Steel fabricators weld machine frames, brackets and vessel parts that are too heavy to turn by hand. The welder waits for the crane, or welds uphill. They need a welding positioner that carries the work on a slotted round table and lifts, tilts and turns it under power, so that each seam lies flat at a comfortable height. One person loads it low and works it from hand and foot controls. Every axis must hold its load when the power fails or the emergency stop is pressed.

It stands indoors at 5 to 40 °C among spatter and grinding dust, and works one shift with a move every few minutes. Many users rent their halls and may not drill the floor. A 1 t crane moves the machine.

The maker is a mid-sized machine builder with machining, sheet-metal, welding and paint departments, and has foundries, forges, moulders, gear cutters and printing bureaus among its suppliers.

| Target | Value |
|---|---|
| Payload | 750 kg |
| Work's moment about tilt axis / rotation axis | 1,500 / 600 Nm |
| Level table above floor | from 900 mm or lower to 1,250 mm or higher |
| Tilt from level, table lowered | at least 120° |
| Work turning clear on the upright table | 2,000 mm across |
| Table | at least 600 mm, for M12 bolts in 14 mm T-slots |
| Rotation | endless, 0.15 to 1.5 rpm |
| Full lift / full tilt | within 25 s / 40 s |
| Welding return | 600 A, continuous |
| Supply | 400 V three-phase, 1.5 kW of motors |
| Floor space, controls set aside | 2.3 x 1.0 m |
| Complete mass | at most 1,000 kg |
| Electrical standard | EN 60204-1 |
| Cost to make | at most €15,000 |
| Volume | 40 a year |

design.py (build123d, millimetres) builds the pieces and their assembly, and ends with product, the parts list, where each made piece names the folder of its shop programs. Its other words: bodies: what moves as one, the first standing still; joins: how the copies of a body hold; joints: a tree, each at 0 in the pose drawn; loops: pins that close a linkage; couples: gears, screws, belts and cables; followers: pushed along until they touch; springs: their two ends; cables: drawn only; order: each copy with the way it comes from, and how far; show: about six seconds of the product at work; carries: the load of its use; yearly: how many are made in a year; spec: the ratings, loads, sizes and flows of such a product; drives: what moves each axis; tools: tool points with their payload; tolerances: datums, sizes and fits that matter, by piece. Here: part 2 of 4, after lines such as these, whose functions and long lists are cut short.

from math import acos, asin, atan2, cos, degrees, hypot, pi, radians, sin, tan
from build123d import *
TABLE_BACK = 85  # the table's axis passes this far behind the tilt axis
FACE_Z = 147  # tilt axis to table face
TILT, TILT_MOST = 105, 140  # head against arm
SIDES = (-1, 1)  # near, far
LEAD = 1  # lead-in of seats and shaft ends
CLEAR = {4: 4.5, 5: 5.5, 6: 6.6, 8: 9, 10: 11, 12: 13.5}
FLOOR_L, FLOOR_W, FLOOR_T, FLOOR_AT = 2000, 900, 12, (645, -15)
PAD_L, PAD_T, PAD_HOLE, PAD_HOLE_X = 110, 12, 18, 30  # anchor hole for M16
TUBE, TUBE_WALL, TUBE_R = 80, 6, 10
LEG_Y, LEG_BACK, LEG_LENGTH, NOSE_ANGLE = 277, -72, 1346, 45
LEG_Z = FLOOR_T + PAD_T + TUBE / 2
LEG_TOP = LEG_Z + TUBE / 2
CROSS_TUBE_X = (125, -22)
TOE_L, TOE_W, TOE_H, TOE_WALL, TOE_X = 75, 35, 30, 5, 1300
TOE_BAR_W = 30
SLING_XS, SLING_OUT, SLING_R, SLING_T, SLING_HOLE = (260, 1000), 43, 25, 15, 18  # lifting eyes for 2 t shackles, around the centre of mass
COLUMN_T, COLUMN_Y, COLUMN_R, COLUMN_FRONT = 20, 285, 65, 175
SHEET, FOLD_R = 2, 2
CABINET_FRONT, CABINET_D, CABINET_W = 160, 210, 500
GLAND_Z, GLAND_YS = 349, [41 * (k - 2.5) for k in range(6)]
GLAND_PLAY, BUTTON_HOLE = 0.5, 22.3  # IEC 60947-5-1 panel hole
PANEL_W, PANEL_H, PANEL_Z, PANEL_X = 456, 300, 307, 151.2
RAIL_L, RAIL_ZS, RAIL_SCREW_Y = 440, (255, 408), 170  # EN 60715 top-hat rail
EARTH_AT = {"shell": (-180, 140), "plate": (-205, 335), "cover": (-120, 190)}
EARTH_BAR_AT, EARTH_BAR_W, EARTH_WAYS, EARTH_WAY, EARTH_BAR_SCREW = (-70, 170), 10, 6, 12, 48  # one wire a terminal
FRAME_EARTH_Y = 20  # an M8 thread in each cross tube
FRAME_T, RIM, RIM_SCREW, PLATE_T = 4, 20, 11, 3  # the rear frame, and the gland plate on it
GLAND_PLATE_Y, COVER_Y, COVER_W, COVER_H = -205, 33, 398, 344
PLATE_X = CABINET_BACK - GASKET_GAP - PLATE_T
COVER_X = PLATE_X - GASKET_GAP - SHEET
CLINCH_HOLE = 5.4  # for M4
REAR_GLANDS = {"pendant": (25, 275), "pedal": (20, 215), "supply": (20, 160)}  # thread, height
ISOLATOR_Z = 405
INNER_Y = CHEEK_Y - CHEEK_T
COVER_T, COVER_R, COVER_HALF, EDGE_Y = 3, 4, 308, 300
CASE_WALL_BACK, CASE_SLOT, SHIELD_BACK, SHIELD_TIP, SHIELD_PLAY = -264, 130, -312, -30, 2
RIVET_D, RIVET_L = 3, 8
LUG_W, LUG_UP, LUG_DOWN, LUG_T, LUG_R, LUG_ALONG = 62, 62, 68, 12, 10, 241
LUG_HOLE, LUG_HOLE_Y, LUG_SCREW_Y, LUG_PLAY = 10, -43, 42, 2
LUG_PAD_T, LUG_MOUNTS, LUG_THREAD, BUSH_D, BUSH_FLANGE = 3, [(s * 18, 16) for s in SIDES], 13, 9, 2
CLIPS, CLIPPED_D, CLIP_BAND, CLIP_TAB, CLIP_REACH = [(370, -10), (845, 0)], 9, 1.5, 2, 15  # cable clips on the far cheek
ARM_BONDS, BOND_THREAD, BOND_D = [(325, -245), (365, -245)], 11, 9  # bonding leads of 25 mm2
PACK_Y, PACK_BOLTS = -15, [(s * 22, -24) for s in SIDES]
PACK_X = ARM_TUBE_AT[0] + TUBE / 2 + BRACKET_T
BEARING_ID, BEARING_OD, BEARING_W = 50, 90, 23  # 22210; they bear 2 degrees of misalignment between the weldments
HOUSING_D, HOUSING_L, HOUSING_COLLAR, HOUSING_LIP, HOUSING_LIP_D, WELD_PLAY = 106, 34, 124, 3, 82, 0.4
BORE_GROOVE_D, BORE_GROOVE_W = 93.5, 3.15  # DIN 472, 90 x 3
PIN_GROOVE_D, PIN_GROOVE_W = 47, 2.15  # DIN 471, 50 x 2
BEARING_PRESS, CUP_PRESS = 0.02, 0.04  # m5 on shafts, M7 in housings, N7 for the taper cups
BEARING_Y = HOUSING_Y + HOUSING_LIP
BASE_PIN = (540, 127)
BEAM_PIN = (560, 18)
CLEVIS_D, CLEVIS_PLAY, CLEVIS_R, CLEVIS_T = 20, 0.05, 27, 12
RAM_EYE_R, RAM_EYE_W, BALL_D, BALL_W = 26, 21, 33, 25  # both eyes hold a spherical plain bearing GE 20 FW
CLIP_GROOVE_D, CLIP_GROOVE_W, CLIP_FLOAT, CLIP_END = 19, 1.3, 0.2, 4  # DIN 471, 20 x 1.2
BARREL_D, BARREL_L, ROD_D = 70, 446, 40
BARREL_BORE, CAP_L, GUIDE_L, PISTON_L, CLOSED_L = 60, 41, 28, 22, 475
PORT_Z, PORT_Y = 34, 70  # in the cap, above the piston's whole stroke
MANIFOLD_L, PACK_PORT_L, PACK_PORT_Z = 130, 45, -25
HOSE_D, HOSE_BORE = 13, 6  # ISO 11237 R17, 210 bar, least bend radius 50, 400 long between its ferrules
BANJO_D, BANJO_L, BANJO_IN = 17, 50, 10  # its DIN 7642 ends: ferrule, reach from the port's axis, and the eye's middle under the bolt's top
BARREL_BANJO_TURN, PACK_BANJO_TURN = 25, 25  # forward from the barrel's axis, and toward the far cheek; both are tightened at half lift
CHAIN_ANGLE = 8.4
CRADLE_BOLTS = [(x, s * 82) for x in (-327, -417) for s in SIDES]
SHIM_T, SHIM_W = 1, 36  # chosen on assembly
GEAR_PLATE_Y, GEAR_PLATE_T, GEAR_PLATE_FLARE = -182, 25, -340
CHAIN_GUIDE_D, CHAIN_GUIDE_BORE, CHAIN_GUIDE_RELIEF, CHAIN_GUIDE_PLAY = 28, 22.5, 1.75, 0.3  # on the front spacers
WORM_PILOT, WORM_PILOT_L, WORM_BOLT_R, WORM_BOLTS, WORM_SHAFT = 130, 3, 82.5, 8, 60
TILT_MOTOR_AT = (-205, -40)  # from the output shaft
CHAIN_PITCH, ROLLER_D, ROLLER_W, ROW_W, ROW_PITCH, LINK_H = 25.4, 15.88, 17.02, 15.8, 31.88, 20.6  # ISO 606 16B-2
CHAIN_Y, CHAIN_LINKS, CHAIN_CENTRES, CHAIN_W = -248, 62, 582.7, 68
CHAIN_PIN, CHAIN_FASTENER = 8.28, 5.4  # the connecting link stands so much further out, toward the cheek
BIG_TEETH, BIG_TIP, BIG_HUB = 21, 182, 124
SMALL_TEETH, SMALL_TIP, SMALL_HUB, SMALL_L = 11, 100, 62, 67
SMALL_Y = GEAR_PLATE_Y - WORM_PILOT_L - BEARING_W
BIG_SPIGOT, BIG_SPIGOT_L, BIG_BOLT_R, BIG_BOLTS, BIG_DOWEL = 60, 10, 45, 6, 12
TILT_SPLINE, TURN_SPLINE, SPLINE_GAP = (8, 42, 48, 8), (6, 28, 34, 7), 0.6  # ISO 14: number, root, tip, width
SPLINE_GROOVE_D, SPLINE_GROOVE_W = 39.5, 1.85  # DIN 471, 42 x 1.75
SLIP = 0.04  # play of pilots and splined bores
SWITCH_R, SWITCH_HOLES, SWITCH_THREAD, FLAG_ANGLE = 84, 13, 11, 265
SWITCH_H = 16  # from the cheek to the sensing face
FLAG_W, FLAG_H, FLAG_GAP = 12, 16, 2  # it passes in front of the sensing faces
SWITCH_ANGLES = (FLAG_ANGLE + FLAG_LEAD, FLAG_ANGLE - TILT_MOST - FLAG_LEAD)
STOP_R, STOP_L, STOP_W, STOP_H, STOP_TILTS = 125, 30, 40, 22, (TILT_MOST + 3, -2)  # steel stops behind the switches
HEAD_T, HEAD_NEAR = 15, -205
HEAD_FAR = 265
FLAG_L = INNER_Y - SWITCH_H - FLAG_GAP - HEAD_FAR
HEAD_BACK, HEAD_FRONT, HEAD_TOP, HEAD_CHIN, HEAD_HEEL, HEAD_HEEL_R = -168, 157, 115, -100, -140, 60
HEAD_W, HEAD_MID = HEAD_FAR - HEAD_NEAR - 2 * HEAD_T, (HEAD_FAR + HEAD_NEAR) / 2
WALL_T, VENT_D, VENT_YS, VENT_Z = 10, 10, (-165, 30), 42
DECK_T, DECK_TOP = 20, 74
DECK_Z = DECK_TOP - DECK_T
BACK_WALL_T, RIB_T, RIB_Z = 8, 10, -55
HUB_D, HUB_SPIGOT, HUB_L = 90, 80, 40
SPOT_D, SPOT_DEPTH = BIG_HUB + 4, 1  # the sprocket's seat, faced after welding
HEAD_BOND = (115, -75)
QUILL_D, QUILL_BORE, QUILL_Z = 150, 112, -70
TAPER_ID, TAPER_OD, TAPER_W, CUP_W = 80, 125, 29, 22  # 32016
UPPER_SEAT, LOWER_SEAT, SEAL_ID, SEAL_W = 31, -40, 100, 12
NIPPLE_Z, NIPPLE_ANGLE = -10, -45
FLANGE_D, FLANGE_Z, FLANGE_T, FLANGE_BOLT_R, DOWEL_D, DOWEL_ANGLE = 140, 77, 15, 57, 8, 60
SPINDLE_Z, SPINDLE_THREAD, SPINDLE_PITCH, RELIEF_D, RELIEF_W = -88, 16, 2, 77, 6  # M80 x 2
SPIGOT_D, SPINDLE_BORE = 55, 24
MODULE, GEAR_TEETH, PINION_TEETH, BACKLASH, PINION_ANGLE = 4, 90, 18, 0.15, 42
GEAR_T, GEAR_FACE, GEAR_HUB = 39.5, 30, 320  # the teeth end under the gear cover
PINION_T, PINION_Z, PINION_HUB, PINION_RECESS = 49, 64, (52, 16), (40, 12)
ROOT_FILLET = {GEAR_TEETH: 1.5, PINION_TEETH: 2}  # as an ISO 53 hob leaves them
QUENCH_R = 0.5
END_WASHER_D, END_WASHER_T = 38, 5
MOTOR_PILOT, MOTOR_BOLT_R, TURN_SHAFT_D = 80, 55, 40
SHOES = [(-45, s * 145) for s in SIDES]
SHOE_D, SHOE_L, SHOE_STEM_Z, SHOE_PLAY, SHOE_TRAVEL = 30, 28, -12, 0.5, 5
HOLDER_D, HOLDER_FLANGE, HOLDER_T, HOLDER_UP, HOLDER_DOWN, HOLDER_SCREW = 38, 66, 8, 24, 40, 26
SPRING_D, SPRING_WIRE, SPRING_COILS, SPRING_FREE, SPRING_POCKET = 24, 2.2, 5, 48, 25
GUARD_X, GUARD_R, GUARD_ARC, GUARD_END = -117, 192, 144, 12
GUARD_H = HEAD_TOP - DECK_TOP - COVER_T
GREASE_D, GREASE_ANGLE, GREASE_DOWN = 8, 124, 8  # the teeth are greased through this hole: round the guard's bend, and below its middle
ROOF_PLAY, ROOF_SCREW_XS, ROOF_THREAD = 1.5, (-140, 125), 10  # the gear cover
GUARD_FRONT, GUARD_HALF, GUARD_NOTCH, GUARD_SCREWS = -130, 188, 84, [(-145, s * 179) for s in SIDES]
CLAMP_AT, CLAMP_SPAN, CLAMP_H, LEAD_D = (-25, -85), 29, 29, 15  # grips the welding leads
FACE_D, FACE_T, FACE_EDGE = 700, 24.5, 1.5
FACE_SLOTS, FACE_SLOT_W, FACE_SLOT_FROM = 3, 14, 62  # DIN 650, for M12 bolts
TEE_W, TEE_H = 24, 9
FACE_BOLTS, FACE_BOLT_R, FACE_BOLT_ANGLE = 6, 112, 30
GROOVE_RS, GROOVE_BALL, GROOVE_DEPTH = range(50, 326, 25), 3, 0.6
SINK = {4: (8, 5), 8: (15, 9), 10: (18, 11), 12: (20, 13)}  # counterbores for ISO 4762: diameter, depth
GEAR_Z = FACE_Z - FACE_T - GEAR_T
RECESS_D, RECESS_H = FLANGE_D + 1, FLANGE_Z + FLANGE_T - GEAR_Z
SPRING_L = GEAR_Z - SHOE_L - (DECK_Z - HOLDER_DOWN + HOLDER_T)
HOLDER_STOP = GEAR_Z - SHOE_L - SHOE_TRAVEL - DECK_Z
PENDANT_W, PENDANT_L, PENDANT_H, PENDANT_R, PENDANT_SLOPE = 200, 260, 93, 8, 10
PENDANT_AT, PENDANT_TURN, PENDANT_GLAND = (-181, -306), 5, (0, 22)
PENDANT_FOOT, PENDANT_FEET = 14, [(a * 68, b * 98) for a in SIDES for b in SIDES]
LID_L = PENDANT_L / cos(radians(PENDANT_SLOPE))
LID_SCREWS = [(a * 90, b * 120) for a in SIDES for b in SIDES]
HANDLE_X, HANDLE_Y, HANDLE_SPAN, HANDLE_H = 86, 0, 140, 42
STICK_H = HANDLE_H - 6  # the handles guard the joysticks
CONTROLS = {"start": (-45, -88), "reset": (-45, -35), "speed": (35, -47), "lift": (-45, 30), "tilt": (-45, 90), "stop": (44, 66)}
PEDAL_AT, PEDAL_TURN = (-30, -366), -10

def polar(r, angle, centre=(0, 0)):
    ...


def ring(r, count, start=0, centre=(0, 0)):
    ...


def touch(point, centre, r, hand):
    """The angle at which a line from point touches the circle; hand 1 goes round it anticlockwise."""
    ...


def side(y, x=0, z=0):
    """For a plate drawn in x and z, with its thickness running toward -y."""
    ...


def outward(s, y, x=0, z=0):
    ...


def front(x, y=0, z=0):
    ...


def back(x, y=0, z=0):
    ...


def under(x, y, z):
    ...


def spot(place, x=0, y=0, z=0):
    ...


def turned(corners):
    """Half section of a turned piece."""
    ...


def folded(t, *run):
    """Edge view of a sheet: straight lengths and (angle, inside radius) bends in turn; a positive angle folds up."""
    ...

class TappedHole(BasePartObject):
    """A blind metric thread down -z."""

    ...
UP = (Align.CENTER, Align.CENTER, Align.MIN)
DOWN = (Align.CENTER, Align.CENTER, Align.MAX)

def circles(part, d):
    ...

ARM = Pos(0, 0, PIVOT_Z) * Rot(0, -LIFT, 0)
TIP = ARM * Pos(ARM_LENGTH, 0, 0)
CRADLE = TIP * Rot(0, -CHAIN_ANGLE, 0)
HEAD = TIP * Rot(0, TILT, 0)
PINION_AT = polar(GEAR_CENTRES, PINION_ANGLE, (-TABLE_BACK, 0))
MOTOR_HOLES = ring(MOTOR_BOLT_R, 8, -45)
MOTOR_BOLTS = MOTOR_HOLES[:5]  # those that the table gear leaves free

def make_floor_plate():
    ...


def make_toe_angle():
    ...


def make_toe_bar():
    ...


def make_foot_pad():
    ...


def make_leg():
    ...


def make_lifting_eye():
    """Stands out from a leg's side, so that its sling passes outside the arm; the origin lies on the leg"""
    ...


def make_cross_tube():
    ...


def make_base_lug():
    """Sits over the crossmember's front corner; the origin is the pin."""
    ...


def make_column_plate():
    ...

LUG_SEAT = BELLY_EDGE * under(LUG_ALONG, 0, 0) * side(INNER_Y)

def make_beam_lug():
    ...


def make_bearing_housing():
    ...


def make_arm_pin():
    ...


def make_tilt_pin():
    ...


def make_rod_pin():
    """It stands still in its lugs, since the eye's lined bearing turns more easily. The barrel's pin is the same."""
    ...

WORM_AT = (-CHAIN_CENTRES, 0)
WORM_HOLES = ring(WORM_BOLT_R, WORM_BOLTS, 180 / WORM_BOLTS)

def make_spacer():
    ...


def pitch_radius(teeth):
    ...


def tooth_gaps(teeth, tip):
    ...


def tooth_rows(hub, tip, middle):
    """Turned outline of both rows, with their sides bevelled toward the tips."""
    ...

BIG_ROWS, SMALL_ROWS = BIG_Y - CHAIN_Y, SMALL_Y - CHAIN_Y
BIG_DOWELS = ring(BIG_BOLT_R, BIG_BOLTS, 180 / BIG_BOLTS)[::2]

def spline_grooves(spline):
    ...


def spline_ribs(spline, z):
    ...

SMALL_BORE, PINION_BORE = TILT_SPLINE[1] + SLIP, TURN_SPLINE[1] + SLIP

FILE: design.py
def make_drive_sprocket():
    with BuildPart() as part:
        revolve(turned([(SMALL_BORE, 0, LEAD / 2), (SMALL_HUB, 0), *tooth_rows(SMALL_HUB, SMALL_TIP, SMALL_ROWS), (SMALL_HUB, SMALL_L), (SMALL_BORE, SMALL_L, LEAD / 2)]), Axis.Z)
        extrude(tooth_gaps(SMALL_TEETH, SMALL_TIP), SMALL_L, mode=Mode.SUBTRACT)
        extrude(spline_grooves(TILT_SPLINE), SMALL_L, mode=Mode.SUBTRACT)
    return part.part


def chain_rollers():
    """Centres of the rollers in the cradle's frame, the first one seated in the tilt sprocket; both strands pass inside their guides."""
    big, small = pitch_radius(BIG_TEETH), pitch_radius(SMALL_TEETH)
    x, z = CRADLE_BOLTS[1]
    guide = (x, z - (CHAIN_GUIDE_D + LINK_H) / 2 - CHAIN_GUIDE_PLAY)
    leave, meet = touch(guide, (0, 0), big, -1), touch(guide, WORM_AT, small, 1)
    with BuildLine() as upper_half:
        CenterArc((0, 0), big, 0, leave)
        Polyline(polar(big, leave), guide, polar(small, meet, WORM_AT))
        CenterArc(WORM_AT, small, meet, 180 - meet)
    half = upper_half.wire()

    def on_path(s):
        s = (s / half.length + 1) % 2 - 1
        point = half @ abs(s)
        return Vector(point.X, point.Y if s > 0 else -point.Y)

    s, rollers = big * radians(-(TILT + CHAIN_ANGLE) % (360 / BIG_TEETH)), []
    for _ in range(CHAIN_LINKS):
        rollers.append(on_path(s))
        for _ in range(4):
            s += CHAIN_PITCH - (on_path(s) - rollers[-1]).length
    return rollers


ROLLERS = chain_rollers()
SEATED = min(ROLLERS, key=lambda p: p.X) - Vector(WORM_AT)
WORM_OUT = CRADLE * side(GEAR_PLATE_Y, -CHAIN_CENTRES)
WORM_SHAFT_PLACE = WORM_OUT * Rot(0, 0, degrees(atan2(SEATED.Y, SEATED.X)))


# ================================================================ head
def head_outline():
    with BuildSketch() as outline:
        Polygon((HEAD_BACK, HEAD_TOP), (HEAD_BACK, HEAD_HEEL), (HEAD_FRONT, HEAD_CHIN), (HEAD_FRONT, HEAD_TOP), align=None)
        fillet(outline.vertices().sort_by(Axis.Y)[0], HEAD_HEEL_R)
    return outline.sketch


ROOF_EDGE_HOLES = [Pos(x, HEAD_TOP, HEAD_T / 2) * Rot(-90, 0, 0) for x in ROOF_SCREW_XS]


def make_near_side():
    with BuildPart() as part:
        extrude(head_outline(), HEAD_T)
        with Locations((0, 0, HEAD_T)):
            CounterBoreHole(BIG_SPIGOT / 2, SPOT_D / 2, SPOT_DEPTH)
        with Locations(*ROOF_EDGE_HOLES):
            TappedHole(5, ROOF_THREAD)
        chamfer(circles(part, BIG_SPIGOT).sort_by(Axis.Z)[-1], LEAD)
        with PolarLocations(BIG_BOLT_R, BIG_BOLTS):
            Hole(12 / 2)  # M12
        with Locations(*BIG_DOWELS):
            Hole(BIG_DOWEL / 2)
    return part.part


def make_far_side():
    with BuildPart() as part:
        extrude(head_outline(), HEAD_T)
        Hole((HUB_SPIGOT + WELD_PLAY) / 2)
        with Locations(CLAMP_AT, HEAD_BOND):
            Hole(8 / 2)  # M8
        with Locations(*ROOF_EDGE_HOLES):
            TappedHole(5, ROOF_THREAD)
    return part.part


HUB_OUT = COLUMN_Y - HEAD_FAR


def make_tilt_hub():
    with BuildPart() as part:
        revolve(turned([
            (BEARING_ID, HUB_OUT - HUB_L), (HUB_SPIGOT, HUB_OUT - HUB_L, LEAD), (HUB_SPIGOT, 0), (HUB_D, 0), (HUB_D, HUB_OUT, LEAD), (BEARING_ID, HUB_OUT, LEAD)]), Axis.Z)
    return part.part


def make_tilt_flag():
    with BuildPart() as part:
        Box(FLAG_W, FLAG_H, FLAG_L, align=UP)
    return part.part


def make_stop_lug():
    with BuildPart() as part:
        Box(STOP_L, STOP_W, STOP_H, align=UP)
    return part.part


def make_front_wall():
    with BuildPart() as part:
        with BuildSketch():
            with Locations((HEAD_MID, (HEAD_TOP + HEAD_CHIN) / 2)):
                Rectangle(HEAD_W, HEAD_TOP - HEAD_CHIN)
            with Locations(*[(y, VENT_Z) for y in VENT_YS]):
                Circle(VENT_D / 2, mode=Mode.SUBTRACT)
        extrude(amount=WALL_T)
    return part.part


def make_back_wall():
    with BuildPart() as part:
        Box(HEAD_W, DECK_Z - RIB_Z, BACK_WALL_T, align=(Align.CENTER, Align.MIN, Align.MIN))
    return part.part


GEAR_SHIELD_W = HEAD_FAR - HEAD_T - GUARD_HALF - SHIELD_PLAY


def make_gear_shield():
    """Closes the gap between the gear's guard and the far side"""
    with BuildPart() as part:
        Box(GEAR_SHIELD_W, HEAD_TOP - DECK_TOP, BACK_WALL_T, align=(Align.MAX, Align.MIN, Align.MIN))
    return part.part


RIB_LS = {-1: -HEAD_NEAR - HEAD_T - QUILL_D / 2, 1: HEAD_FAR - HEAD_T - QUILL_D / 2}
RIB_SNIPE = 12


def rib(length):
    with BuildPart() as part:
        Box(length, DECK_Z - RIB_Z, RIB_T, align=(Align.MIN, Align.MIN, Align.MIN))
        chamfer(part.edges().filter_by(Axis.Z).group_by(Axis.Y)[-1], RIB_SNIPE)
    return part.part


def make_near_rib():
    return rib(RIB_LS[-1])


def make_far_rib():
    return rib(RIB_LS[1])


HOLDER_SCREWS = [(x, y + s * HOLDER_SCREW) for x, y in SHOES for s in SIDES]
DECK_L = HEAD_FRONT - WALL_T - HEAD_BACK
QUILL_STEP = 140


def make_deck():
    with BuildPart() as part:
        with Locations((HEAD_BACK, HEAD_MID)):
            Box(DECK_L, HEAD_W, DECK_T, align=(Align.MIN, Align.CENTER, Align.MIN))
        for d, places in ((QUILL_STEP + WELD_PLAY, [(-TABLE_BACK, 0)]), (MOTOR_PILOT + SLIP, [PINION_AT]), (HOLDER_D + SHOE_PLAY, SHOES), (6, HOLDER_SCREWS), (5, GUARD_SCREWS)):
            with Locations(*places):
                Hole(d / 2)
        with Locations((*PINION_AT, DECK_T)), Locations(*MOTOR_BOLTS):
            CounterBoreHole(CLEAR[8] / 2, SINK[8][0] / 2, SINK[8][1])
    return part.part


NIPPLE = Rot(0, 0, NIPPLE_ANGLE) * front(QUILL_D / 2 - 1, 0, NIPPLE_Z)
CUP_BORE = TAPER_OD - CUP_PRESS


def make_spindle_tube():
    with BuildPart() as part:
        revolve(turned([
            (QUILL_D, QUILL_Z, LEAD), (QUILL_D, DECK_Z), (QUILL_STEP, DECK_Z), (QUILL_STEP, DECK_TOP, LEAD), (CUP_BORE, DECK_TOP, LEAD), (CUP_BORE, UPPER_SEAT),
            (QUILL_BORE, UPPER_SEAT), (QUILL_BORE, LOWER_SEAT), (CUP_BORE, LOWER_SEAT), (CUP_BORE, QUILL_Z, LEAD)]), Axis.Z)
        with Locations(NIPPLE):
            Hole(6 / 2, QUILL_D / 4)  # M6, for the grease nipple
    return part.part


def spindle_outline(stock=0):
    seat, shoulder, top = TAPER_ID + BEARING_PRESS + stock, UPPER_SEAT + TAPER_W, FLANGE_Z + FLANGE_T
    relief, waist = SPINDLE_Z + SPINDLE_THREAD, TAPER_ID - 1
    return [
        (SPINDLE_BORE, SPINDLE_Z), (TAPER_ID, SPINDLE_Z, 1.5), (TAPER_ID, relief), (RELIEF_D, relief), (RELIEF_D, relief + RELIEF_W), (seat, relief + RELIEF_W),
        (seat, LOWER_SEAT + 2), (waist, LOWER_SEAT + 4), (waist, UPPER_SEAT - 4), (seat, UPPER_SEAT - 2), (seat, shoulder), (SEAL_ID + stock, shoulder, LEAD + stock / 2),
        (SEAL_ID + stock, FLANGE_Z), (FLANGE_D, FLANGE_Z), (FLANGE_D, top, LEAD), (TAPER_ID - SLIP, top), (TAPER_ID - SLIP, FACE_Z - FACE_T - 0.5, LEAD),
        (SPIGOT_D - SLIP, FACE_Z - FACE_T - 0.5), (SPIGOT_D - SLIP, FACE_Z - 0.5, LEAD), (SPINDLE_BORE, FACE_Z - 0.5, LEAD),
    ]


FLANGE_BOLTS = ring(FLANGE_BOLT_R, FACE_BOLTS, FACE_BOLT_ANGLE)
FACE_HOLES = ring(FACE_BOLT_R, FACE_BOLTS, FACE_BOLT_ANGLE)
DOWEL_AT = polar(FLANGE_BOLT_R, DOWEL_ANGLE)


def make_spindle():
    with BuildPart() as part:
        revolve(turned(spindle_outline()), Axis.Z)
        with Locations(*FLANGE_BOLTS):
            Hole(10 / 2)  # M10
        with Locations(DOWEL_AT):
            Hole(DOWEL_D / 2)
    return part.part


def gear_outline(teeth):
    """Involute teeth of 20 degrees, one of them on +x."""
    pitch = MODULE * teeth / 2
    base, root, tip = pitch * cos(radians(20)), pitch - 1.25 * MODULE, pitch + MODULE
    involute = lambda r: tan(acos(min(base / r, 1))) - acos(min(base / r, 1))
    half = lambda r: degrees((pi * MODULE / 2 - BACKLASH) / 2 / pitch + involute(pitch) - involute(r))
    slope = acos(min(base / root, 1))
    blend = ROOT_FILLET[teeth] * tan((pi / 2 - slope) / 2)
    foot, toe = root + blend * cos(slope), half(root) + degrees(blend / root)
    start = max(base, foot)
    with BuildLine(mode=Mode.PRIVATE) as tooth:
        for s in SIDES:
            ThreePointArc(*[polar(r, s * half(r)) for r in (start, (2 * start + tip) / 3 + 0.5, tip)])
            if start > foot:
                Line(polar(foot, s * half(foot)), polar(start, s * half(start)))
            RadiusArc(polar(foot, s * half(foot)), polar(root, s * toe), s * ROOT_FILLET[teeth])
        RadiusArc(polar(tip, -half(tip)), polar(tip, half(tip)), -tip)
        RadiusArc(polar(root, toe), polar(root, 360 / teeth - toe), -root)
    with BuildSketch() as outline:
        make_face([Rot(0, 0, 360 * k / teeth) * edge for k in range(teeth) for edge in tooth.edges()])
    return outline.sketch


def make_table_gear():
    with BuildPart() as part:
        extrude(gear_outline(GEAR_TEETH), GEAR_FACE)
        Cylinder(GEAR_HUB / 2, GEAR_T, align=UP)
        Hole(TAPER_ID / 2)
        Cylinder(RECESS_D / 2, RECESS_H, align=UP, mode=Mode.SUBTRACT)
        chamfer(circles(part, TAPER_ID).sort_by(Axis.Z)[0], LEAD)
        with Locations(DOWEL_AT):
            Hole(DOWEL_D / 2)
        with Locations(*[(*at, GEAR_T) for at in FLANGE_BOLTS]):
            CounterBoreHole(CLEAR[10] / 2, SINK[10][0] / 2, SINK[10][1])
        with Locations(*FACE_HOLES):
            Hole(10 / 2)  # M10
    return part.part


PINION_SEAT = PINION_T - PINION_RECESS[1]


def make_pinion():
    (hub, hub_l), recess = PINION_HUB, PINION_RECESS[0]
    with BuildPart() as part:
        extrude(Pos(0, 0, hub_l) * gear_outline(PINION_TEETH), PINION_T - hub_l, dir=(0, 0, 1))
        Cylinder(hub / 2, hub_l, align=UP)
        fillet(circles(part, hub).sort_by(Axis.Z)[-1], QUENCH_R)
        revolve(turned([(0, 0), (PINION_BORE + LEAD, 0), (PINION_BORE, LEAD / 2), (PINION_BORE, PINION_SEAT), (recess, PINION_SEAT), (recess, PINION_T), (0, PINION_T)]), Axis.Z, mode=Mode.SUBTRACT)
        fillet(circles(part, recess).sort_by(Axis.Z)[0], QUENCH_R)
        extrude(spline_grooves(TURN_SPLINE), PINION_SEAT, mode=Mode.SUBTRACT)
    return part.part


def make_end_washer():
    with BuildPart() as part:
        Cylinder(END_WASHER_D / 2, END_WASHER_T, align=UP)
        Hole(10.5 / 2)
    return part.part


def make_faceplate():
    reach = FACE_D / 2 + TEE_W - FACE_SLOT_FROM
    with BuildPart() as part:
        Cylinder(FACE_D / 2, FACE_T, align=UP)
        chamfer(circles(part, FACE_D).sort_by(Axis.Z)[-1], FACE_EDGE)
        Hole(SPIGOT_D / 2)
        chamfer(circles(part, SPIGOT_D), LEAD)
        with BuildSketch(Plane.XZ):
            with Locations(*[(r, FACE_T - GROOVE_DEPTH + GROOVE_BALL / 2) for r in GROOVE_RS]):
                Circle(GROOVE_BALL / 2)
        revolve(axis=Axis.Z, mode=Mode.SUBTRACT)
        for width, height in ((FACE_SLOT_W, FACE_T), (TEE_W, TEE_H)):
            with BuildSketch():
                with PolarLocations(FACE_SLOT_FROM + reach / 2, FACE_SLOTS):
                    SlotCenterToCenter(reach, width)
            extrude(amount=height, mode=Mode.SUBTRACT)
        with Locations(*[(*at, FACE_T) for at in FACE_HOLES]):
            CounterBoreHole(CLEAR[10] / 2, SINK[10][0] / 2, SINK[10][1])
    return part.part


GUARD_RUN = (GUARD_END, (GUARD_ARC, GUARD_R - SHEET), GUARD_END)


def make_guard_rim():
    with BuildPart() as part:
        extrude(folded(SHEET, *GUARD_RUN), GUARD_H / 2, both=True)
        with Locations(Pos(GUARD_END, GREASE_DOWN, GUARD_R) * Rot(0, -GREASE_ANGLE, 0) * under(0, 0, -GUARD_R)):
            Hole(GREASE_D / 2, 2 * SHEET)
    return part.part


def make_guard_floor():
    with BuildPart() as part:
        with BuildSketch():
            with Locations((GUARD_X, 0)):
                Circle(GUARD_R + 1)
            with Locations((GUARD_FRONT, 0)):
                Rectangle(2 * GUARD_R, 2 * GUARD_HALF, align=(Align.MAX, Align.CENTER), mode=Mode.INTERSECT)
            with Locations((-TABLE_BACK, 0)):
                Circle(GUARD_NOTCH, mode=Mode.SUBTRACT)
            with Locations(*GUARD_SCREWS):
                Circle(CLEAR[5] / 2, mode=Mode.SUBTRACT)
        extrude(amount=COVER_T)
    return part.part


ROOF_SCREWS = [(x, y) for y in (HEAD_NEAR + HEAD_T / 2, HEAD_FAR - HEAD_T / 2) for x in ROOF_SCREW_XS]


def make_gear_cover():
    """Roofs head and guard round the gear's hub, so that nothing reaches the teeth through the faceplate's slots"""
    with BuildPart() as part:
        with BuildSketch():
            with Locations((GUARD_X, 0)):
                Circle(GUARD_R)
            with Locations((HEAD_BACK, HEAD_NEAR)):
                Rectangle(HEAD_FRONT - HEAD_BACK, HEAD_FAR - HEAD_NEAR, align=Align.MIN)
            with Locations((-TABLE_BACK, 0)):
                Circle(GEAR_HUB / 2 + ROOF_PLAY, mode=Mode.SUBTRACT)
            with Locations(*ROOF_SCREWS):
                Circle(CLEAR[5] / 2, mode=Mode.SUBTRACT)
        extrude(amount=SHEET)
    return part.part


def make_shoe_holder():
    """Guides a current shoe, and insulates it from the deck"""
    bore, floor = SHOE_D + SHOE_PLAY, HOLDER_T - HOLDER_DOWN
    with BuildPart() as part:
        revolve(turned([
            (CLEAR[10], -HOLDER_DOWN), (HOLDER_D, -HOLDER_DOWN), (HOLDER_D, -HOLDER_T), (HOLDER_FLANGE, -HOLDER_T), (HOLDER_FLANGE, 0), (HOLDER_D, 0),
            (HOLDER_D, HOLDER_UP, LEAD), (bore, HOLDER_UP, LEAD / 2), (bore, HOLDER_STOP), (SPRING_POCKET, HOLDER_STOP), (SPRING_POCKET, floor), (CLEAR[10], floor)]), Axis.Z)
        with Locations(*[(0, s * HOLDER_SCREW) for s in SIDES]):
            Hole(CLEAR[6] / 2)
    return part.part

def make_shoe_spring():
    with BuildPart() as part:
        Cylinder(SPRING_D / 2, SPRING_L, align=UP)
        Hole(SPRING_D / 2 - SPRING_WIRE)
    return part.part


# ================================================================ pendant
PENDANT = Pos(*PENDANT_AT, FLOOR_T + PENDANT_FOOT) * Rot(0, 0, PENDANT_TURN)
DESK = Pos(0, 0, PENDANT_H) * Rot(PENDANT_SLOPE, 0, 0)
LID = PENDANT * DESK
HANDLE_SCREWS = [(a * HANDLE_X, HANDLE_Y + b * HANDLE_SPAN / 2) for a in SIDES for b in SIDES]
PEDAL = Pos(*PEDAL_AT, FLOOR_T) * Rot(0, 0, PEDAL_TURN)


def make_pendant_lid():
    with BuildPart() as part:
        with BuildSketch():
            RectangleRounded(PENDANT_W, LID_L, PENDANT_R)
            for d, places in ((BUTTON_HOLE, CONTROLS.values()), (CLEAR[4], LID_SCREWS), (CLEAR[5], HANDLE_SCREWS)):
                with Locations(*places):
                    Circle(d / 2, mode=Mode.SUBTRACT)
        extrude(amount=SHEET)
    return part.part


# ================================================================ bought: fasteners
HEXAGON = {6: (10, 4, 5.2), 8: (13, 5.3, 6.8), 10: (16, 6.4, 8.4), 12: (18, 7.5, 10.8), 16: (24, 10, 14.8)}  # across flats, head, nut
SOCKET = {4: (7, 3), 6: (10, 5), 8: (13, 6), 10: (16, 8), 12: (18, 10)}  # head, key
BUTTON = {4: (7.6, 2.2, 2.5), 5: (9.5, 2.75, 3), 6: (10.5, 3.3, 4)}  # head, height, key
CLINCH_D, CLINCH_H = 7.9, 2
SERRATED = {6: (6.4, 11, 0.7), 8: (8.4, 15, 0.8)}  # DIN 6798 A, drawn flat
RING_LUG = {4: (1, 10), BOND_D: (2.5, 14)}  # by the wire's diameter: palm, barrel's length
WASHER_T, WASHER_M6, NUT_M8, NUT_M12, THIN_M8, THIN_M10 = 2.5, 1.6, HEXAGON[8][2], HEXAGON[12][2], 4, 5
EYE_T, EYE_REACH, EYE_L = 3, 22, 28


def hexagon(flats, z=0):
    with BuildSketch(Plane.XY.offset(z)) as outline:
        RegularPolygon(flats / 2, 6, major_radius=False)
    return outline.sketch


def make_hex_bolt(d, length):
    flats, head, _ = HEXAGON[d]
    with BuildPart() as part:
        extrude(hexagon(flats), head)
        revolve(turned([(0, 0), (1.2 * flats, 0), (1.2 * flats, head - 0.08 * flats), (flats, head), (0, head)]), Axis.Z, mode=Mode.INTERSECT)
        Cylinder(d / 2, length, align=DOWN)
    return part.part


def make_cap_screw(d, length):
    head, key = SOCKET[d]
    with BuildPart() as part:
        revolve(turned([(0, -length), (d, -length, 0.5), (d, 0), (head, 0), (head, d, d / 10), (0, d)]), Axis.Z)
        extrude(hexagon(key, d), -0.55 * d, mode=Mode.SUBTRACT)
    return part.part


def make_button_screw(d, length):
    head, height, key = BUTTON[d]
    with BuildPart() as part:
        revolve(turned([(0, -length), (d, -length, 0.5), (d, 0), (head, 0), (head, 0.15 * height), (0.8 * head, 0.65 * height), (1.25 * key, height), (0, height)]), Axis.Z)
        extrude(hexagon(key, height), -0.6 * height, mode=Mode.SUBTRACT)
    return part.part


def make_nut(d, flats, height):
    with BuildPart() as part:
        extrude(hexagon(flats), height)
        Hole(d / 2)
    return part.part


def make_ring(bore, outside, height):
    with BuildPart() as part:
        Cylinder(outside / 2, height, align=UP)
        Hole(bore / 2)
    return part.part


def make_clinch_nut():
    with BuildPart() as part:
        revolve(turned([(4, -0.9), (CLINCH_HOLE, -0.9), (CLINCH_HOLE, 0), (CLINCH_D, 0), (CLINCH_D, CLINCH_H), (4, CLINCH_H)]), Axis.Z)
    return part.part


def make_slotted_shim():
    with BuildPart() as part:
        with BuildSketch():
            RectangleRounded(SHIM_W, SHIM_W, 3)
            with Locations((SHIM_W / 2, 0)):
                SlotCenterToCenter(SHIM_W, 13, mode=Mode.SUBTRACT)
        extrude(amount=SHIM_T)
    return part.part


def make_stud():
    with BuildPart() as part:
        revolve(turned([(0, 0), (6, 0), (6, 16, 0.6), (0, 16)]), Axis.Z)
    return part.part


def make_rivet():
    """A grooved pin grips by the three ridges beside its grooves; they are left off"""
    with BuildPart() as part:
        revolve(turned([(0, -RIVET_L), (RIVET_D, -RIVET_L), (RIVET_D, 0), (5.5, 0), (4.5, 1.2), (2, 1.9), (0, 2)]), Axis.Z)
    return part.part


def make_dowel(d, length):
    with BuildPart() as part:
        revolve(turned([(0, 0), (d, 0, d / 10), (d, length, d / 10), (0, length)]), Axis.Z)
    return part.part


def make_circlip(groove, width, t, inside=False):
    """DIN 471 on a shaft, DIN 472 in a bore."""
    way = -1 if inside else 1
    eye = groove / 2 + way * 0.8 * width
    spread = degrees(1.1 * width / eye)
    with BuildPart() as part:
        with BuildSketch():
            Circle(max(groove / 2, groove / 2 + way * width))
            Circle(min(groove / 2, groove / 2 + way * width), mode=Mode.SUBTRACT)
            with Locations(*[polar(eye, s * spread) for s in SIDES]):
                Circle(0.7 * width)
                Circle(0.25 * width, mode=Mode.SUBTRACT)
            Rectangle(groove, 0.6 * width, align=(Align.MIN, Align.CENTER), mode=Mode.SUBTRACT)
        extrude(amount=t)
    return part.part


# ================================================================ bought: bearings and seals
def make_roller_inner():
    return make_ring(BEARING_ID, 62.5, BEARING_W)


def make_roller_outer():
    """With the rollers and both seals."""
    with BuildPart() as part:
        revolve(turned([
            (62.6, 1.2), (78, 1.2), (78, 0), (BEARING_OD, 0, 0.8), (BEARING_OD, BEARING_W, 0.8), (78, BEARING_W), (78, BEARING_W - 1.2), (62.6, BEARING_W - 1.2)]), Axis.Z)
    return part.part


def make_taper_cup():
    with BuildPart() as part:
        revolve(turned([(107, 0), (TAPER_OD, 0, 1), (TAPER_OD, CUP_W), (119, CUP_W)]), Axis.Z)
    return part.part


def make_taper_cone():
    """With its rollers and cage."""
    with BuildPart() as part:
        revolve(turned([(TAPER_ID, 0), (106.9, 0), (118.9, CUP_W), (104, TAPER_W - 3), (104, TAPER_W), (TAPER_ID, TAPER_W, 1)]), Axis.Z)
    return part.part


def make_lip_seal():
    with BuildPart() as part:
        revolve(turned([(SEAL_ID, 3), (104, 3), (104, 9), (120, 9), (120, 0), (TAPER_OD, 0, 0.8), (TAPER_OD, SEAL_W), (SEAL_ID + 2, SEAL_W), (SEAL_ID, 6)]), Axis.Z)
    return part.part


def make_locknut():
    with BuildPart() as part:
        revolve(turned([(TAPER_ID, 0), (96, 0), (105, 3), (105, 15), (TAPER_ID, 15)]), Axis.Z)
        with PolarLocations(105 / 2, 4):
            Box(7, 8, 15, align=UP, mode=Mode.SUBTRACT)
    return part.part


def make_nipple():
    with BuildPart() as part:
        revolve(turned([(0, -5), (6, -5), (6, 5), (4, 6), (6.5, 9), (3, 12), (0, 12)]), Axis.Z)
        extrude(hexagon(7, 1), 3)
    return part.part


# ================================================================ bought: drives
def ram_eye(neck):
    """An eye about y with its spherical plain bearing, on a neck that runs up z."""
    with BuildPart() as part:
        Box(30, RAM_EYE_W, neck, align=UP)
        with Locations(side(0)):
            Cylinder(RAM_EYE_R, RAM_EYE_W)
            Cylinder(BALL_D / 2, BALL_W)
            Hole(CLEVIS_D / 2)
    return part.part


BARREL_BANJO = Pos(0, PORT_Y - BANJO_IN, PORT_Z) * Rot(0, -BARREL_BANJO_TURN, 0)
PACK_BANJO = under(MANIFOLD_L + PACK_PORT_L - BANJO_IN, 0, PACK_PORT_Z) * Rot(PACK_BANJO_TURN, 0, 0)


def make_barrel():
    """The origin is the upper pin; z runs toward the rod."""
    guide, cap = BARREL_L - GUIDE_L, RAM_EYE_R + 1
    with BuildPart() as part:
        revolve(turned([(0, cap), (BARREL_D, cap, 2), (BARREL_D, BARREL_L, 2), (ROD_D + 0.1, BARREL_L), (ROD_D + 0.1, guide), (BARREL_BORE, guide), (BARREL_BORE, CAP_L), (0, CAP_L)]), Axis.Z)
        add(ram_eye(cap))
        with Locations(outward(1, BARREL_BORE / 2 + 1, 0, PORT_Z)):
            Cylinder(10, PORT_Y - BARREL_BORE / 2 - 1, align=UP)  # G1/4 port, with the rupture valve
        with Locations(BARREL_BANJO):
            Cylinder(BANJO_D / 2, BANJO_L, align=UP)  # the hose's end
        with Locations(BARREL_BANJO, outward(1, 0, 0, PORT_Z), (0, 0, PORT_Z)):
            Cylinder(HOSE_BORE / 2, PORT_Y - BANJO_IN / 2, align=UP, mode=Mode.SUBTRACT)  # oil way through banjo and cap
    return part.part


def make_rod():
    """The origin is the lower pin; z runs toward the barrel."""
    piston, neck = CLOSED_L - CAP_L - PISTON_L, CLEVIS_R + 3
    with BuildPart() as part:
        revolve(turned([(0, neck), (ROD_D, neck), (ROD_D, piston), (BARREL_BORE - 0.1, piston), (BARREL_BORE - 0.1, piston + PISTON_L), (0, piston + PISTON_L)]), Axis.Z)
        add(ram_eye(neck))
    return part.part


def motor_outline(d, length):
    """Flange, finned frame and fan cowl of an IEC motor."""
    return [(0, 0), (0.76 * d, 0), (0.76 * d, 20), (0.94 * d, 22), (0.94 * d, 0.6 * length), (d, 0.6 * length), (d, length, 12), (0, length)]


def make_motor(d, length):
    """Along z, with its terminal box on +x."""
    with BuildPart() as part:
        revolve(turned(motor_outline(d, length)), Axis.Z)
        with BuildSketch(Plane.XY.offset(28)):
            with PolarLocations(0.47 * d, 13, 60, 260):
                Rectangle(14, 7)
        extrude(amount=0.6 * length - 32, mode=Mode.SUBTRACT)
        with Locations((0.4 * d, 0, 30)):
            Box(0.1 * d + 36, 76, 80, align=(Align.MIN, Align.CENTER, Align.MIN))
    return part.part


def make_power_pack():
    """Manifold with pump, relief, check and lowering valves and flow regulator, between motor and tank"""
    with BuildPart() as part:
        Box(MANIFOLD_L, 70, 110, align=(Align.MIN, Align.CENTER, Align.CENTER))
        with Locations(outward(1, 35, 75)):
            add(make_motor(156, 225))
        with Locations(outward(-1, 35, 75)):
            Cylinder(65, 200, align=UP)
        with Locations(Pos(75, -190, 0) * Rot(0, 25, 0)):
            Cylinder(14, 80, align=UP)  # filler and breather
        with Locations(front(MANIFOLD_L, 0, 25)):
            Box(36, 36, 55, align=UP)  # lowering valve
        extrude(Pos(105, 0, 0) * hexagon(22, 55), 16)  # flow regulator, between the lowering valve and the tank
        with Locations(front(MANIFOLD_L, 0, PACK_PORT_Z)):
            Cylinder(10, PACK_PORT_L, align=UP)  # G1/4 port
        with Locations(PACK_BANJO):
            Cylinder(BANJO_D / 2, BANJO_L, align=UP)  # the hose's end
        with Locations(*[back(0, y, z) for y, z in PACK_BOLTS]):
            TappedHole(10, 20)
    return part.part


def make_tilt_gearmotor():
    """Double worm gear with brake motor; z is the output axis, from the mounting face"""
    with BuildPart() as part:
        Cylinder(103, 130, align=DOWN)
        with Locations((-29, -90, -15)):
            Box(264, 90, 100, align=DOWN)
        with Locations((TILT_MOTOR_AT[0], -75, -5)):
            Box(92, 140, 120, align=DOWN)
        with Locations(under(*TILT_MOTOR_AT, -125) * Rot(0, 0, 90)):
            add(make_motor(138, 260))
        add(make_ring(BEARING_OD + 4, WORM_PILOT, WORM_PILOT_L))
        Hole(WORM_SHAFT / 2, 120)
        with Locations(*WORM_HOLES):
            TappedHole(10, 18)
    return part.part


WORM_SHOULDER = GEAR_PLATE_Y - SMALL_Y


def make_tilt_output():
    end, journal, seat, root = WORM_SHOULDER + SMALL_L, WORM_SHAFT - 0.1, BEARING_ID + BEARING_PRESS, TILT_SPLINE[1]
    with BuildPart() as part:
        revolve(turned([
            (0, -119.9), (journal, -119.9), (journal, WORM_PILOT_L), (seat, WORM_PILOT_L), (seat, WORM_SHOULDER, LEAD / 2), (root, WORM_SHOULDER), (root, end), (SPLINE_GROOVE_D, end),
            (SPLINE_GROOVE_D, end + SPLINE_GROOVE_W), (root, end + SPLINE_GROOVE_W), (root, end + 6, LEAD), (0, end + 6)]), Axis.Z)
        extrude(spline_ribs(TILT_SPLINE, WORM_SHOULDER), SMALL_L)
    return part.part


def link_plates(first):
    """Every other link, as seen from the side."""
    ends = list(zip(ROLLERS, ROLLERS[1:] + ROLLERS[:1]))[first::2]
    with BuildSketch() as plates:
        with Locations(*[Pos((a + b) / 2) * Rot(0, 0, degrees(atan2(b.Y - a.Y, b.X - a.X))) for a, b in ends]):
            SlotCenterToCenter(CHAIN_PITCH, LINK_H)
    return plates.sketch


def make_chain():
    inner_links, outer_links = link_plates(0), link_plates(1)
    near, far = (ROW_PITCH - ROLLER_W) / 2, (ROW_PITCH + ROLLER_W) / 2
    with BuildPart() as part:
        with Locations(*ROLLERS):
            Cylinder(ROLLER_D / 2, 2 * (far + 6.5))
            Cylinder(CHAIN_PIN / 2, CHAIN_W)
        with Locations(*ROLLERS[9:11]):
            Cylinder(CHAIN_PIN / 2, CHAIN_W / 2 + CHAIN_FASTENER, align=UP)  # connecting link
        extrude([*(Pos(0, 0, z) * face for z in (-far - 4, -near, near - 4, far) for face in inner_links.faces())], 4)
        extrude([*(Pos(0, 0, z) * face for z in (-far - 7.5, -3, 0, far + 4.5) for face in outer_links.faces())], 3)
    return part.part


def make_turn_gearmotor():
    """Helical-worm gear with brake motor and tacho; z is the output axis, from the mounting face"""
    with BuildPart() as part:
        with BuildSketch():
            RectangleRounded(136, 150, 25)
        extrude(amount=-125)
        with Locations(outward(-1, 75, -2, -72) * Rot(0, 0, -90)):
            add(make_motor(136, 240))
        Cylinder(MOTOR_PILOT / 2, 4, align=UP)
        Hole(TURN_SHAFT_D / 2, 110)
        with Locations(*MOTOR_HOLES):
            TappedHole(8, 16)
    return part.part


TURN_SHOULDER = PINION_Z - DECK_Z
TURN_END = TURN_SHOULDER + PINION_SEAT - 1


def make_turn_output():
    journal, root = TURN_SHAFT_D - 0.1, TURN_SPLINE[1]
    with BuildPart() as part:
        revolve(turned([(0, -109.9), (journal, -109.9), (journal, TURN_SHOULDER), (root, TURN_SHOULDER), (root, TURN_END, LEAD), (0, TURN_END)]), Axis.Z)
        extrude(spline_ribs(TURN_SPLINE, TURN_SHOULDER), TURN_END - TURN_SHOULDER - LEAD)
        with Locations((0, 0, TURN_END)):
            TappedHole(10, 22)
    return part.part


# ================================================================ bought: electrics
def make_shoe():
    with BuildPart() as part:
        revolve(turned([(0, SHOE_STEM_Z), (10, SHOE_STEM_Z, 0.6), (10, GEAR_Z - SHOE_L), (SHOE_D, GEAR_Z - SHOE_L), (SHOE_D, GEAR_Z, LEAD), (0, GEAR_Z)]), Axis.Z)
    return part.part


def make_cable_eye():
    with BuildPart() as part:
        with BuildSketch():
            with Locations((EYE_REACH / 2, 0)):
                SlotCenterToCenter(EYE_REACH, 22)
        extrude(amount=EYE_T)
        Hole(10.5 / 2)
        with Locations((EYE_REACH, 0, 0)):
            Cylinder(17 / 2, EYE_L, align=UP)
    return part.part


def barrel_end(d, wire):
    """Where the wire enters a ring lug for the thread d."""
    return Vector(d + 4 + RING_LUG[wire][1], 0, (wire + 1) / 2)


def make_ring_lug(d, wire):
    """Its barrel points along x"""
    (palm, length), end = RING_LUG[wire], barrel_end(d, wire)
    with BuildPart() as part:
        Cylinder(d, palm, align=UP)
        Box(end.X - length + 1, wire, palm, align=(Align.MIN, Align.CENTER, Align.MIN))
        Hole(SERRATED[d][0] / 2)
        with Locations(front(*end)):
            Cylinder(end.Z - 0.1, length, align=DOWN)
    return part.part


EARTH_TERMINALS = [EARTH_WAY * (k - (EARTH_WAYS - 1) / 2) for k in range(EARTH_WAYS)]


def make_earth_bar():
    with BuildPart() as part:
        Box(2 * EARTH_BAR_SCREW + EARTH_BAR_W, EARTH_BAR_W, EARTH_BAR_W, align=UP)
        with Locations(*[(x, 0, EARTH_BAR_W) for x in EARTH_TERMINALS]):
            Cylinder(3.5, 3, align=UP)
        with Locations(*[(s * EARTH_BAR_SCREW, 0) for s in SIDES]):
            Hole(CLEAR[4] / 2)
    return part.part


def make_lug_bush():
    sleeve, end = BUSH_D - 0.1, 1 - LUG_T - LUG_PAD_T
    with BuildPart() as part:
        revolve(turned([(6.2, end), (sleeve, end), (sleeve, 0), (16, 0), (16, BUSH_FLANGE), (6.2, BUSH_FLANGE)]), Axis.Z)
    return part.part


def make_cable_clip():
    """The cable runs along x"""
    r = CLIPPED_D / 2 + CLIP_BAND
    with BuildPart() as part:
        Box(12, CLIP_REACH + 6, CLIP_TAB, align=(Align.CENTER, Align.MIN, Align.MIN))
        with Locations(front(0, 0, r)):
            Cylinder(r, 12)
            Hole(CLIPPED_D / 2)
        with Locations((0, CLIP_REACH)):
            Hole(CLEAR[6] / 2)
    return part.part


def make_twin_clamp():
    """Both halves and the cover plate; the leads run along x"""
    with BuildPart() as part:
        Box(30, 53, CLAMP_H, align=UP)
        Hole(CLEAR[8] / 2)
        with Locations(*[front(0, s * CLAMP_SPAN / 2, LEAD_D) for s in SIDES]):
            Hole(LEAD_D / 2)
    return part.part


def make_limit_switch():
    """Senses through the middle of its top face; the screws' heads lie below that face, clear of the flag"""
    with BuildPart() as part:
        Box(26, 40, SWITCH_H, align=UP)
        with Locations(*[(0, s * SWITCH_HOLES, SWITCH_H) for s in SIDES]):
            CounterBoreHole(CLEAR[4] / 2, SINK[4][0] / 2, SINK[4][1])
    return part.part


GLAND = {20: (24, 28, 13), 25: (30, 32, 19)}  # across flats, length, bore


def make_gland(d):
    flats, length, bore = GLAND[d]
    with BuildPart() as part:
        revolve(turned([(0, -9), (d, -9), (d, 12), (flats - 1, 12), (flats - 1, length, 4), (0, length)]), Axis.Z)
        extrude(hexagon(flats), 5)
        extrude(hexagon(flats, 10), 9)
        Hole(bore / 2)
    return part.part


def make_rail():
    with BuildPart() as part:
        with BuildSketch(Plane.YZ):
            Polygon((-13.5, 0), (13.5, 0), (13.5, 6.5), (17.5, 6.5), (17.5, 7.5), (12.5, 7.5), (12.5, 1), (-12.5, 1), (-12.5, 7.5), (-17.5, 7.5), (-17.5, 6.5), (-13.5, 6.5), align=None)
        extrude(amount=RAIL_L / 2, both=True)
        with Locations(*[(s * RAIL_SCREW_Y, 0) for s in SIDES]):
            Hole(CLEAR[4] / 2)
    return part.part


def make_switchgear(w, h, depth):
    """A unit that clips on the rail"""
    with BuildPart() as part:
        with Locations((0, 0, 4.5)):
            Box(w, h, 0.7 * depth, align=UP)
            Box(w, 0.55 * h, depth, align=UP)
        with Locations((0, 0, 7.5)):
            Box(w, 35, 1, align=DOWN, mode=Mode.SUBTRACT)
            Box(w, 33.8, 3, align=DOWN, mode=Mode.SUBTRACT)
    return part.part


SWITCHGEAR = {  # rail, y, (width, height, depth), grams
    "Circuit breaker": (0, -165, (54, 85, 70), 350, "circuit breaker 3-pole 400 V C10"),
    "Main contactor": (0, -113, (45, 78, 86), 330, "contactor 3-pole 400 V 9 A, coil 24 V"),
    "Pump breaker": (0, -65, (45, 90, 78), 270, "motor breaker 400 V 1.6-2.5 A"),
    "Pump contactor": (0, -17, (45, 78, 86), 330, "contactor 3-pole 400 V 9 A, coil 24 V"),
    "Tilt breaker": (0, 31, (45, 90, 78), 270, "motor breaker 400 V 1-1.6 A"),
    "Tilt contactor": (0, 101, (90, 78, 86), 690, "reversing contactor 400 V 9 A, coils 24 V"),
    "Power supply": (1, 100, (40, 90, 100), 400, "power supply 400 V to 24 V 60 W"),
    "Safety relay": (1, -175, (23, 96, 112), 200, "emergency stop safety relay 24 V"),
    "Terminals": (1, -30, (200, 44, 42), 420, "row of 38 terminals 2.5 mm2, with earth terminals"),
    "Inverter": (0, 186, (68, 120, 130), 1000, "frequency inverter 400 V 0.37 kW, with brake relay and tacho input"),  # with free air above and below
}


def make_isolator():
    with BuildPart() as part:
        Box(48, 48, 60, align=UP)
        Hole(22 / 2, 16)
    return part.part


def make_control(*head, plate=0, grip=0):
    """A 22 mm panel unit: its turned head, on a square plate and with a bar grip if it has them."""
    with BuildPart() as part:
        revolve(turned([(0, -14 if grip > 30 else -40), (22, -14 if grip > 30 else -40), (22, 0), *head, (0, head[-1][1])]), Axis.Z)
        if plate:
            Box(plate, plate, 5, align=UP)
        if grip:
            Box(9, grip, head[-1][1] + 12, align=UP)
    return part.part


def make_pendant_box():
    with BuildPart() as part:
        with BuildSketch():
            RectangleRounded(PENDANT_W, PENDANT_L, PENDANT_R)
        extrude(amount=2 * PENDANT_H)
        with BuildSketch(Plane.XY.offset(3)):
            Rectangle(PENDANT_W - 6, PENDANT_L - 6)
            with Locations(*LID_SCREWS):
                Rectangle(16, 22, mode=Mode.SUBTRACT)
        extrude(amount=2 * PENDANT_H, mode=Mode.SUBTRACT)
        split(bisect_by=Plane(DESK), keep=Keep.BOTTOM)
        with Locations(*[DESK * Pos(x, y) for x, y in LID_SCREWS]):
            TappedHole(4, 10)
        with Locations(side(-PENDANT_L / 2, *PENDANT_GLAND)):
            Hole((25 + GLAND_PLAY) / 2, 4)
        with Locations(*PENDANT_FEET):
            Cylinder(12, PENDANT_FOOT, align=DOWN)
    return part.part


def make_handle():
    with BuildPart() as part:
        with BuildSketch(Plane.YZ) as bow:
            Rectangle(HANDLE_SPAN + 12, HANDLE_H, align=(Align.CENTER, Align.MIN))
            Rectangle(HANDLE_SPAN - 12, HANDLE_H - 9, align=(Align.CENTER, Align.MIN), mode=Mode.SUBTRACT)
            fillet(bow.vertices().filter_by(lambda v: v.Y > 1), 5)
        extrude(amount=7, both=True)
        with Locations(*[under(0, s * HANDLE_SPAN / 2, 0) for s in SIDES]):
            TappedHole(5, 10)
    return part.part


def hood_sections(wall):
    rows = ((wall, 46, 44, 86), (48, 51, 46, 92), (62, 55, 47, 120), (230, 76, 50, 128))  # x, half width at the floor and at the roof, height
    sections = []
    for x, foot, roof, height in rows:
        with BuildSketch(Plane.YZ.offset(x)) as section:
            Polygon((wall - foot, -1), (foot - wall, -1), (foot - wall - 1, 50), (roof - wall, height - wall), (wall - roof, height - wall), (wall - foot + 1, 50), align=None)
            fillet(section.vertices().group_by(Axis.Y)[-1], 12 - wall)
        sections.append(section.sketch)
    return sections


def make_pedal_hood():
    with BuildPart() as part:
        loft(hood_sections(0), ruled=True)
        loft(hood_sections(4), ruled=True, mode=Mode.SUBTRACT)
        with Locations(*[Pos(x, 0, 119 + (x - 62) / 21) for x in range(80, 181, 12)]):
            Box(4, 64, 2.2, align=UP)  # tread ribs
        with BuildSketch(Plane.XZ):
            Polygon((0, 45), (112, 45), (150, 12), (195, 0), (216, 0), (212, 70), (190, 132), (0, 132), align=None)
        extrude(amount=100, both=True, mode=Mode.INTERSECT)
    return part.part


def make_pedal_base():
    with BuildPart() as part:
        with BuildSketch():
            Polygon((0, -46), (105, -58), (125, -44), (190, -44), (190, 44), (125, 44), (105, 58), (0, 46), align=None)
        extrude(amount=45)
        with BuildSketch(Plane.XZ):
            Polygon((108, 46), (112, 36), (178, 44), (182, 36), (170, 26), (170, 8), (191, 8), (191, 46), align=None)
        extrude(amount=70, both=True, mode=Mode.SUBTRACT)
    return part.part


# ================================================================ assembly
BEAM_PIN_AT = spot(ARM, BEAM_PIN[0], 0, BEAM_PIN[1])
BASE_PIN_AT = Vector(BASE_PIN[0], 0, BASE_PIN[1])
RAM_WAY, RAM_L = (BEAM_PIN_AT - BASE_PIN_AT).normalized(), (BEAM_PIN_AT - BASE_PIN_AT).length
ROD = Pos(BASE_PIN_AT) * Rot(0, degrees(atan2(RAM_WAY.X, RAM_WAY.Z)), 0)
BARREL = ROD * Pos(0, 0, RAM_L) * Rot(0, 180, 0)
PACK = ARM * Pos(PACK_X, PACK_Y, 0)
TURN_OUT = HEAD * Pos(*PINION_AT, DECK_Z)
TURN_SHAFT = TURN_OUT * Rot(0, 0, PINION_ANGLE + 180)
RETURN_LUG = ARM * LUG_SEAT * Pos(0, 0, LUG_PAD_T)
TWIN_CLAMP = HEAD * side(HEAD_FAR - HEAD_T, *CLAMP_AT)
PANEL_FACE = PANEL_X - SHEET
GUARD_RIM = HEAD * Pos(GUARD_X, 0, DECK_TOP + COVER_T + GUARD_H / 2) * Rot(0, 0, 90 + (180 - GUARD_ARC) / 2 + 90) * Pos(-GUARD_END, -GUARD_R, 0) * Rot(-90, 0, 0)
PIVOTS = [(link, s) for link in (ARM, TIP) for s in SIDES]
SHOE_EYES = [HEAD * under(x, y, SHOE_STEM_Z + 11) * Rot(0, 0, turn) for (x, y), turn in zip(SHOES, (0, 90))]
LUG_EYES = [RETURN_LUG * Pos(0, LUG_SCREW_Y, LUG_T + k * EYE_T) * Rot(0, 0, turn) for k, turn in enumerate((0, 90))]
SWITCHES = [TIP * side(INNER_Y) * Rot(0, 0, angle) * Pos(SWITCH_R, 0, 0) for angle in SWITCH_ANGLES]
FRONT_GLANDS = [front(CABINET_FRONT, y, GLAND_Z) for y in GLAND_YS]
REAR_GLAND = {name: back(PLATE_X, GLAND_PLATE_Y, z) for name, (_, z) in REAR_GLANDS.items()}
BOX_GLAND = PENDANT * side(-PENDANT_L / 2, *PENDANT_GLAND)
SMALL_GLANDS, LARGE_GLANDS = [*FRONT_GLANDS[:5], REAR_GLAND["pedal"], REAR_GLAND["supply"]], [FRONT_GLANDS[5], REAR_GLAND["pendant"], BOX_GLAND]
ISOLATOR = back(PLATE_X, GLAND_PLATE_Y, ISOLATOR_Z)
STUDS = [back(CABINET_FRONT, *EARTH_AT["shell"]) * Rot(0, 0, 180), front(PLATE_X, *EARTH_AT["plate"]), front(COVER_X, *EARTH_AT["cover"])]
STUD_LUGS = [place * Pos(0, 0, wall) for place, wall in zip(STUDS, (SHEET, PLATE_T, SHEET))]
EARTH_BAR = back(PANEL_FACE, *EARTH_BAR_AT)
FLOOR_BOND, FRAME_LUG = (Pos(x, FRAME_EARTH_Y, LEG_TOP + SHEET) * Rot(0, 0, turn) for x, turn in zip(CROSS_TUBE_X, (180, -90)))
BOND_LUGS = [FLOOR_BOND, *[ARM * side(INNER_Y, *at) * Rot(0, 0, turn) for at, turn in zip(ARM_BONDS, (180, 0))], HEAD * side(HEAD_FAR - HEAD_T, *HEAD_BOND) * Rot(0, 0, -90)]
BOND_SEATS = [*[place * Pos(0, 0, RING_LUG[BOND_D][0]) for place in BOND_LUGS], FRAME_LUG * Pos(0, 0, RING_LUG[4][0])]
BEARINGS = [*[link * outward(s, BEARING_Y) for link, s in PIVOTS], WORM_OUT * Pos(0, 0, WORM_PILOT_L)]
STOP_BLOCK = TIP * side(INNER_Y, -STOP_R)
STOP_LUGS = [HEAD * side(HEAD_FAR + STOP_H) * Rot(0, 0, tilt) * Pos(-STOP_R, s * STOP_W) for s, tilt in zip(SIDES, STOP_TILTS)]
SHIMS = [CRADLE * side(INNER_Y, *at) * Rot(0, 0, turn) for at, turn in zip(CRADLE_BOLTS, (90, -90, 0, 0))]
ON_RAIL = {name: back(PANEL_FACE, y, RAIL_ZS[rail]) for name, (rail, y, *_) in SWITCHGEAR.items()}
ON_LID = {name: LID * Pos(*at, SHEET) for name, at in CONTROLS.items()}

if __name__ == "__main__":
    leg, pad, cross_tube, toe_angle, toe_bar = make_leg(), make_foot_pad(), make_cross_tube(), make_toe_angle(), make_toe_bar()
    column_plate, base_lug, beam_lug, rod_pin = make_column_plate(), make_base_lug(), make_beam_lug(), make_rod_pin()
    housing, arm_pin, tilt_pin, spacer = make_bearing_housing(), make_arm_pin(), make_tilt_pin(), make_spacer()
    holder, spring, shoe, eye, switch = make_shoe_holder(), make_shoe_spring(), make_shoe(), make_cable_eye(), make_limit_switch()
    inner_ring, outer_ring, cup, cone = make_roller_inner(), make_roller_outer(), make_taper_cup(), make_taper_cone()
    pin_clip, bore_clip, clevis_clip = make_circlip(PIN_GROOVE_D, 5, 2), make_circlip(BORE_GROOVE_D, 6.5, 3, inside=True), make_circlip(CLIP_GROOVE_D, 2.6, 1.2)
    gland_20, gland_25, nut_20, nut_25, ring_nut = make_gland(20), make_gland(25), make_nut(20, 24, 5), make_nut(25, 30, 5), make_nut(22, 27, 6)
    nut_8, nut_12, thin_nut, washer, clinch_nut = make_nut(8, 13, NUT_M8), make_nut(12, 18, NUT_M12), make_nut(10, 16, THIN_M10), make_ring(13, 24, WASHER_T), make_clinch_nut()
    cover_screw, rail, rivet, handle = make_button_screw(6, 12), make_rail(), make_rivet(), make_handle()
    small_screw, joystick = make_button_screw(5, 10), make_control((32, 0), (32, 5), (18, 13), (9, 16), (9, STICK_H - 11), (13, STICK_H - 7), (11, STICK_H))
    small_washer = make_ring(6.4, 12, WASHER_M6)
    gear = {name: ON_RAIL[name] * make_switchgear(*size) for name, (_, _, size, *_) in SWITCHGEAR.items()}

    def many(piece, places):
        return [place * piece for place in places]

    assembly = Compound(children=[
        Pos(*FLOOR_AT, 0) * make_floor_plate(),  # Floor plate-1
        *[Pos(TOE_X + TOE_L / 2, s * LEG_Y + e * TUBE / 2, FLOOR_T) * Rot(0, 0, 90 - 90 * e) * toe_angle for s in SIDES for e in SIDES],  # Toe angle

        *[Pos(TOE_X + TOE_L - TOE_BAR_W / 2, s * LEG_Y, FLOOR_T + (PAD_T + TOE_H) / 2) * toe_bar for s in SIDES],  # Toe bar
        *[Pos(LEG_BACK, s * LEG_Y, LEG_Z) * leg for s in SIDES],  # Leg
        *many(make_lifting_eye(), [front(x, s * (LEG_Y + TUBE / 2), LEG_Z) * Rot(0, 0, 90 - 90 * s) for s in SIDES for x in SLING_XS]),  # Lifting eye
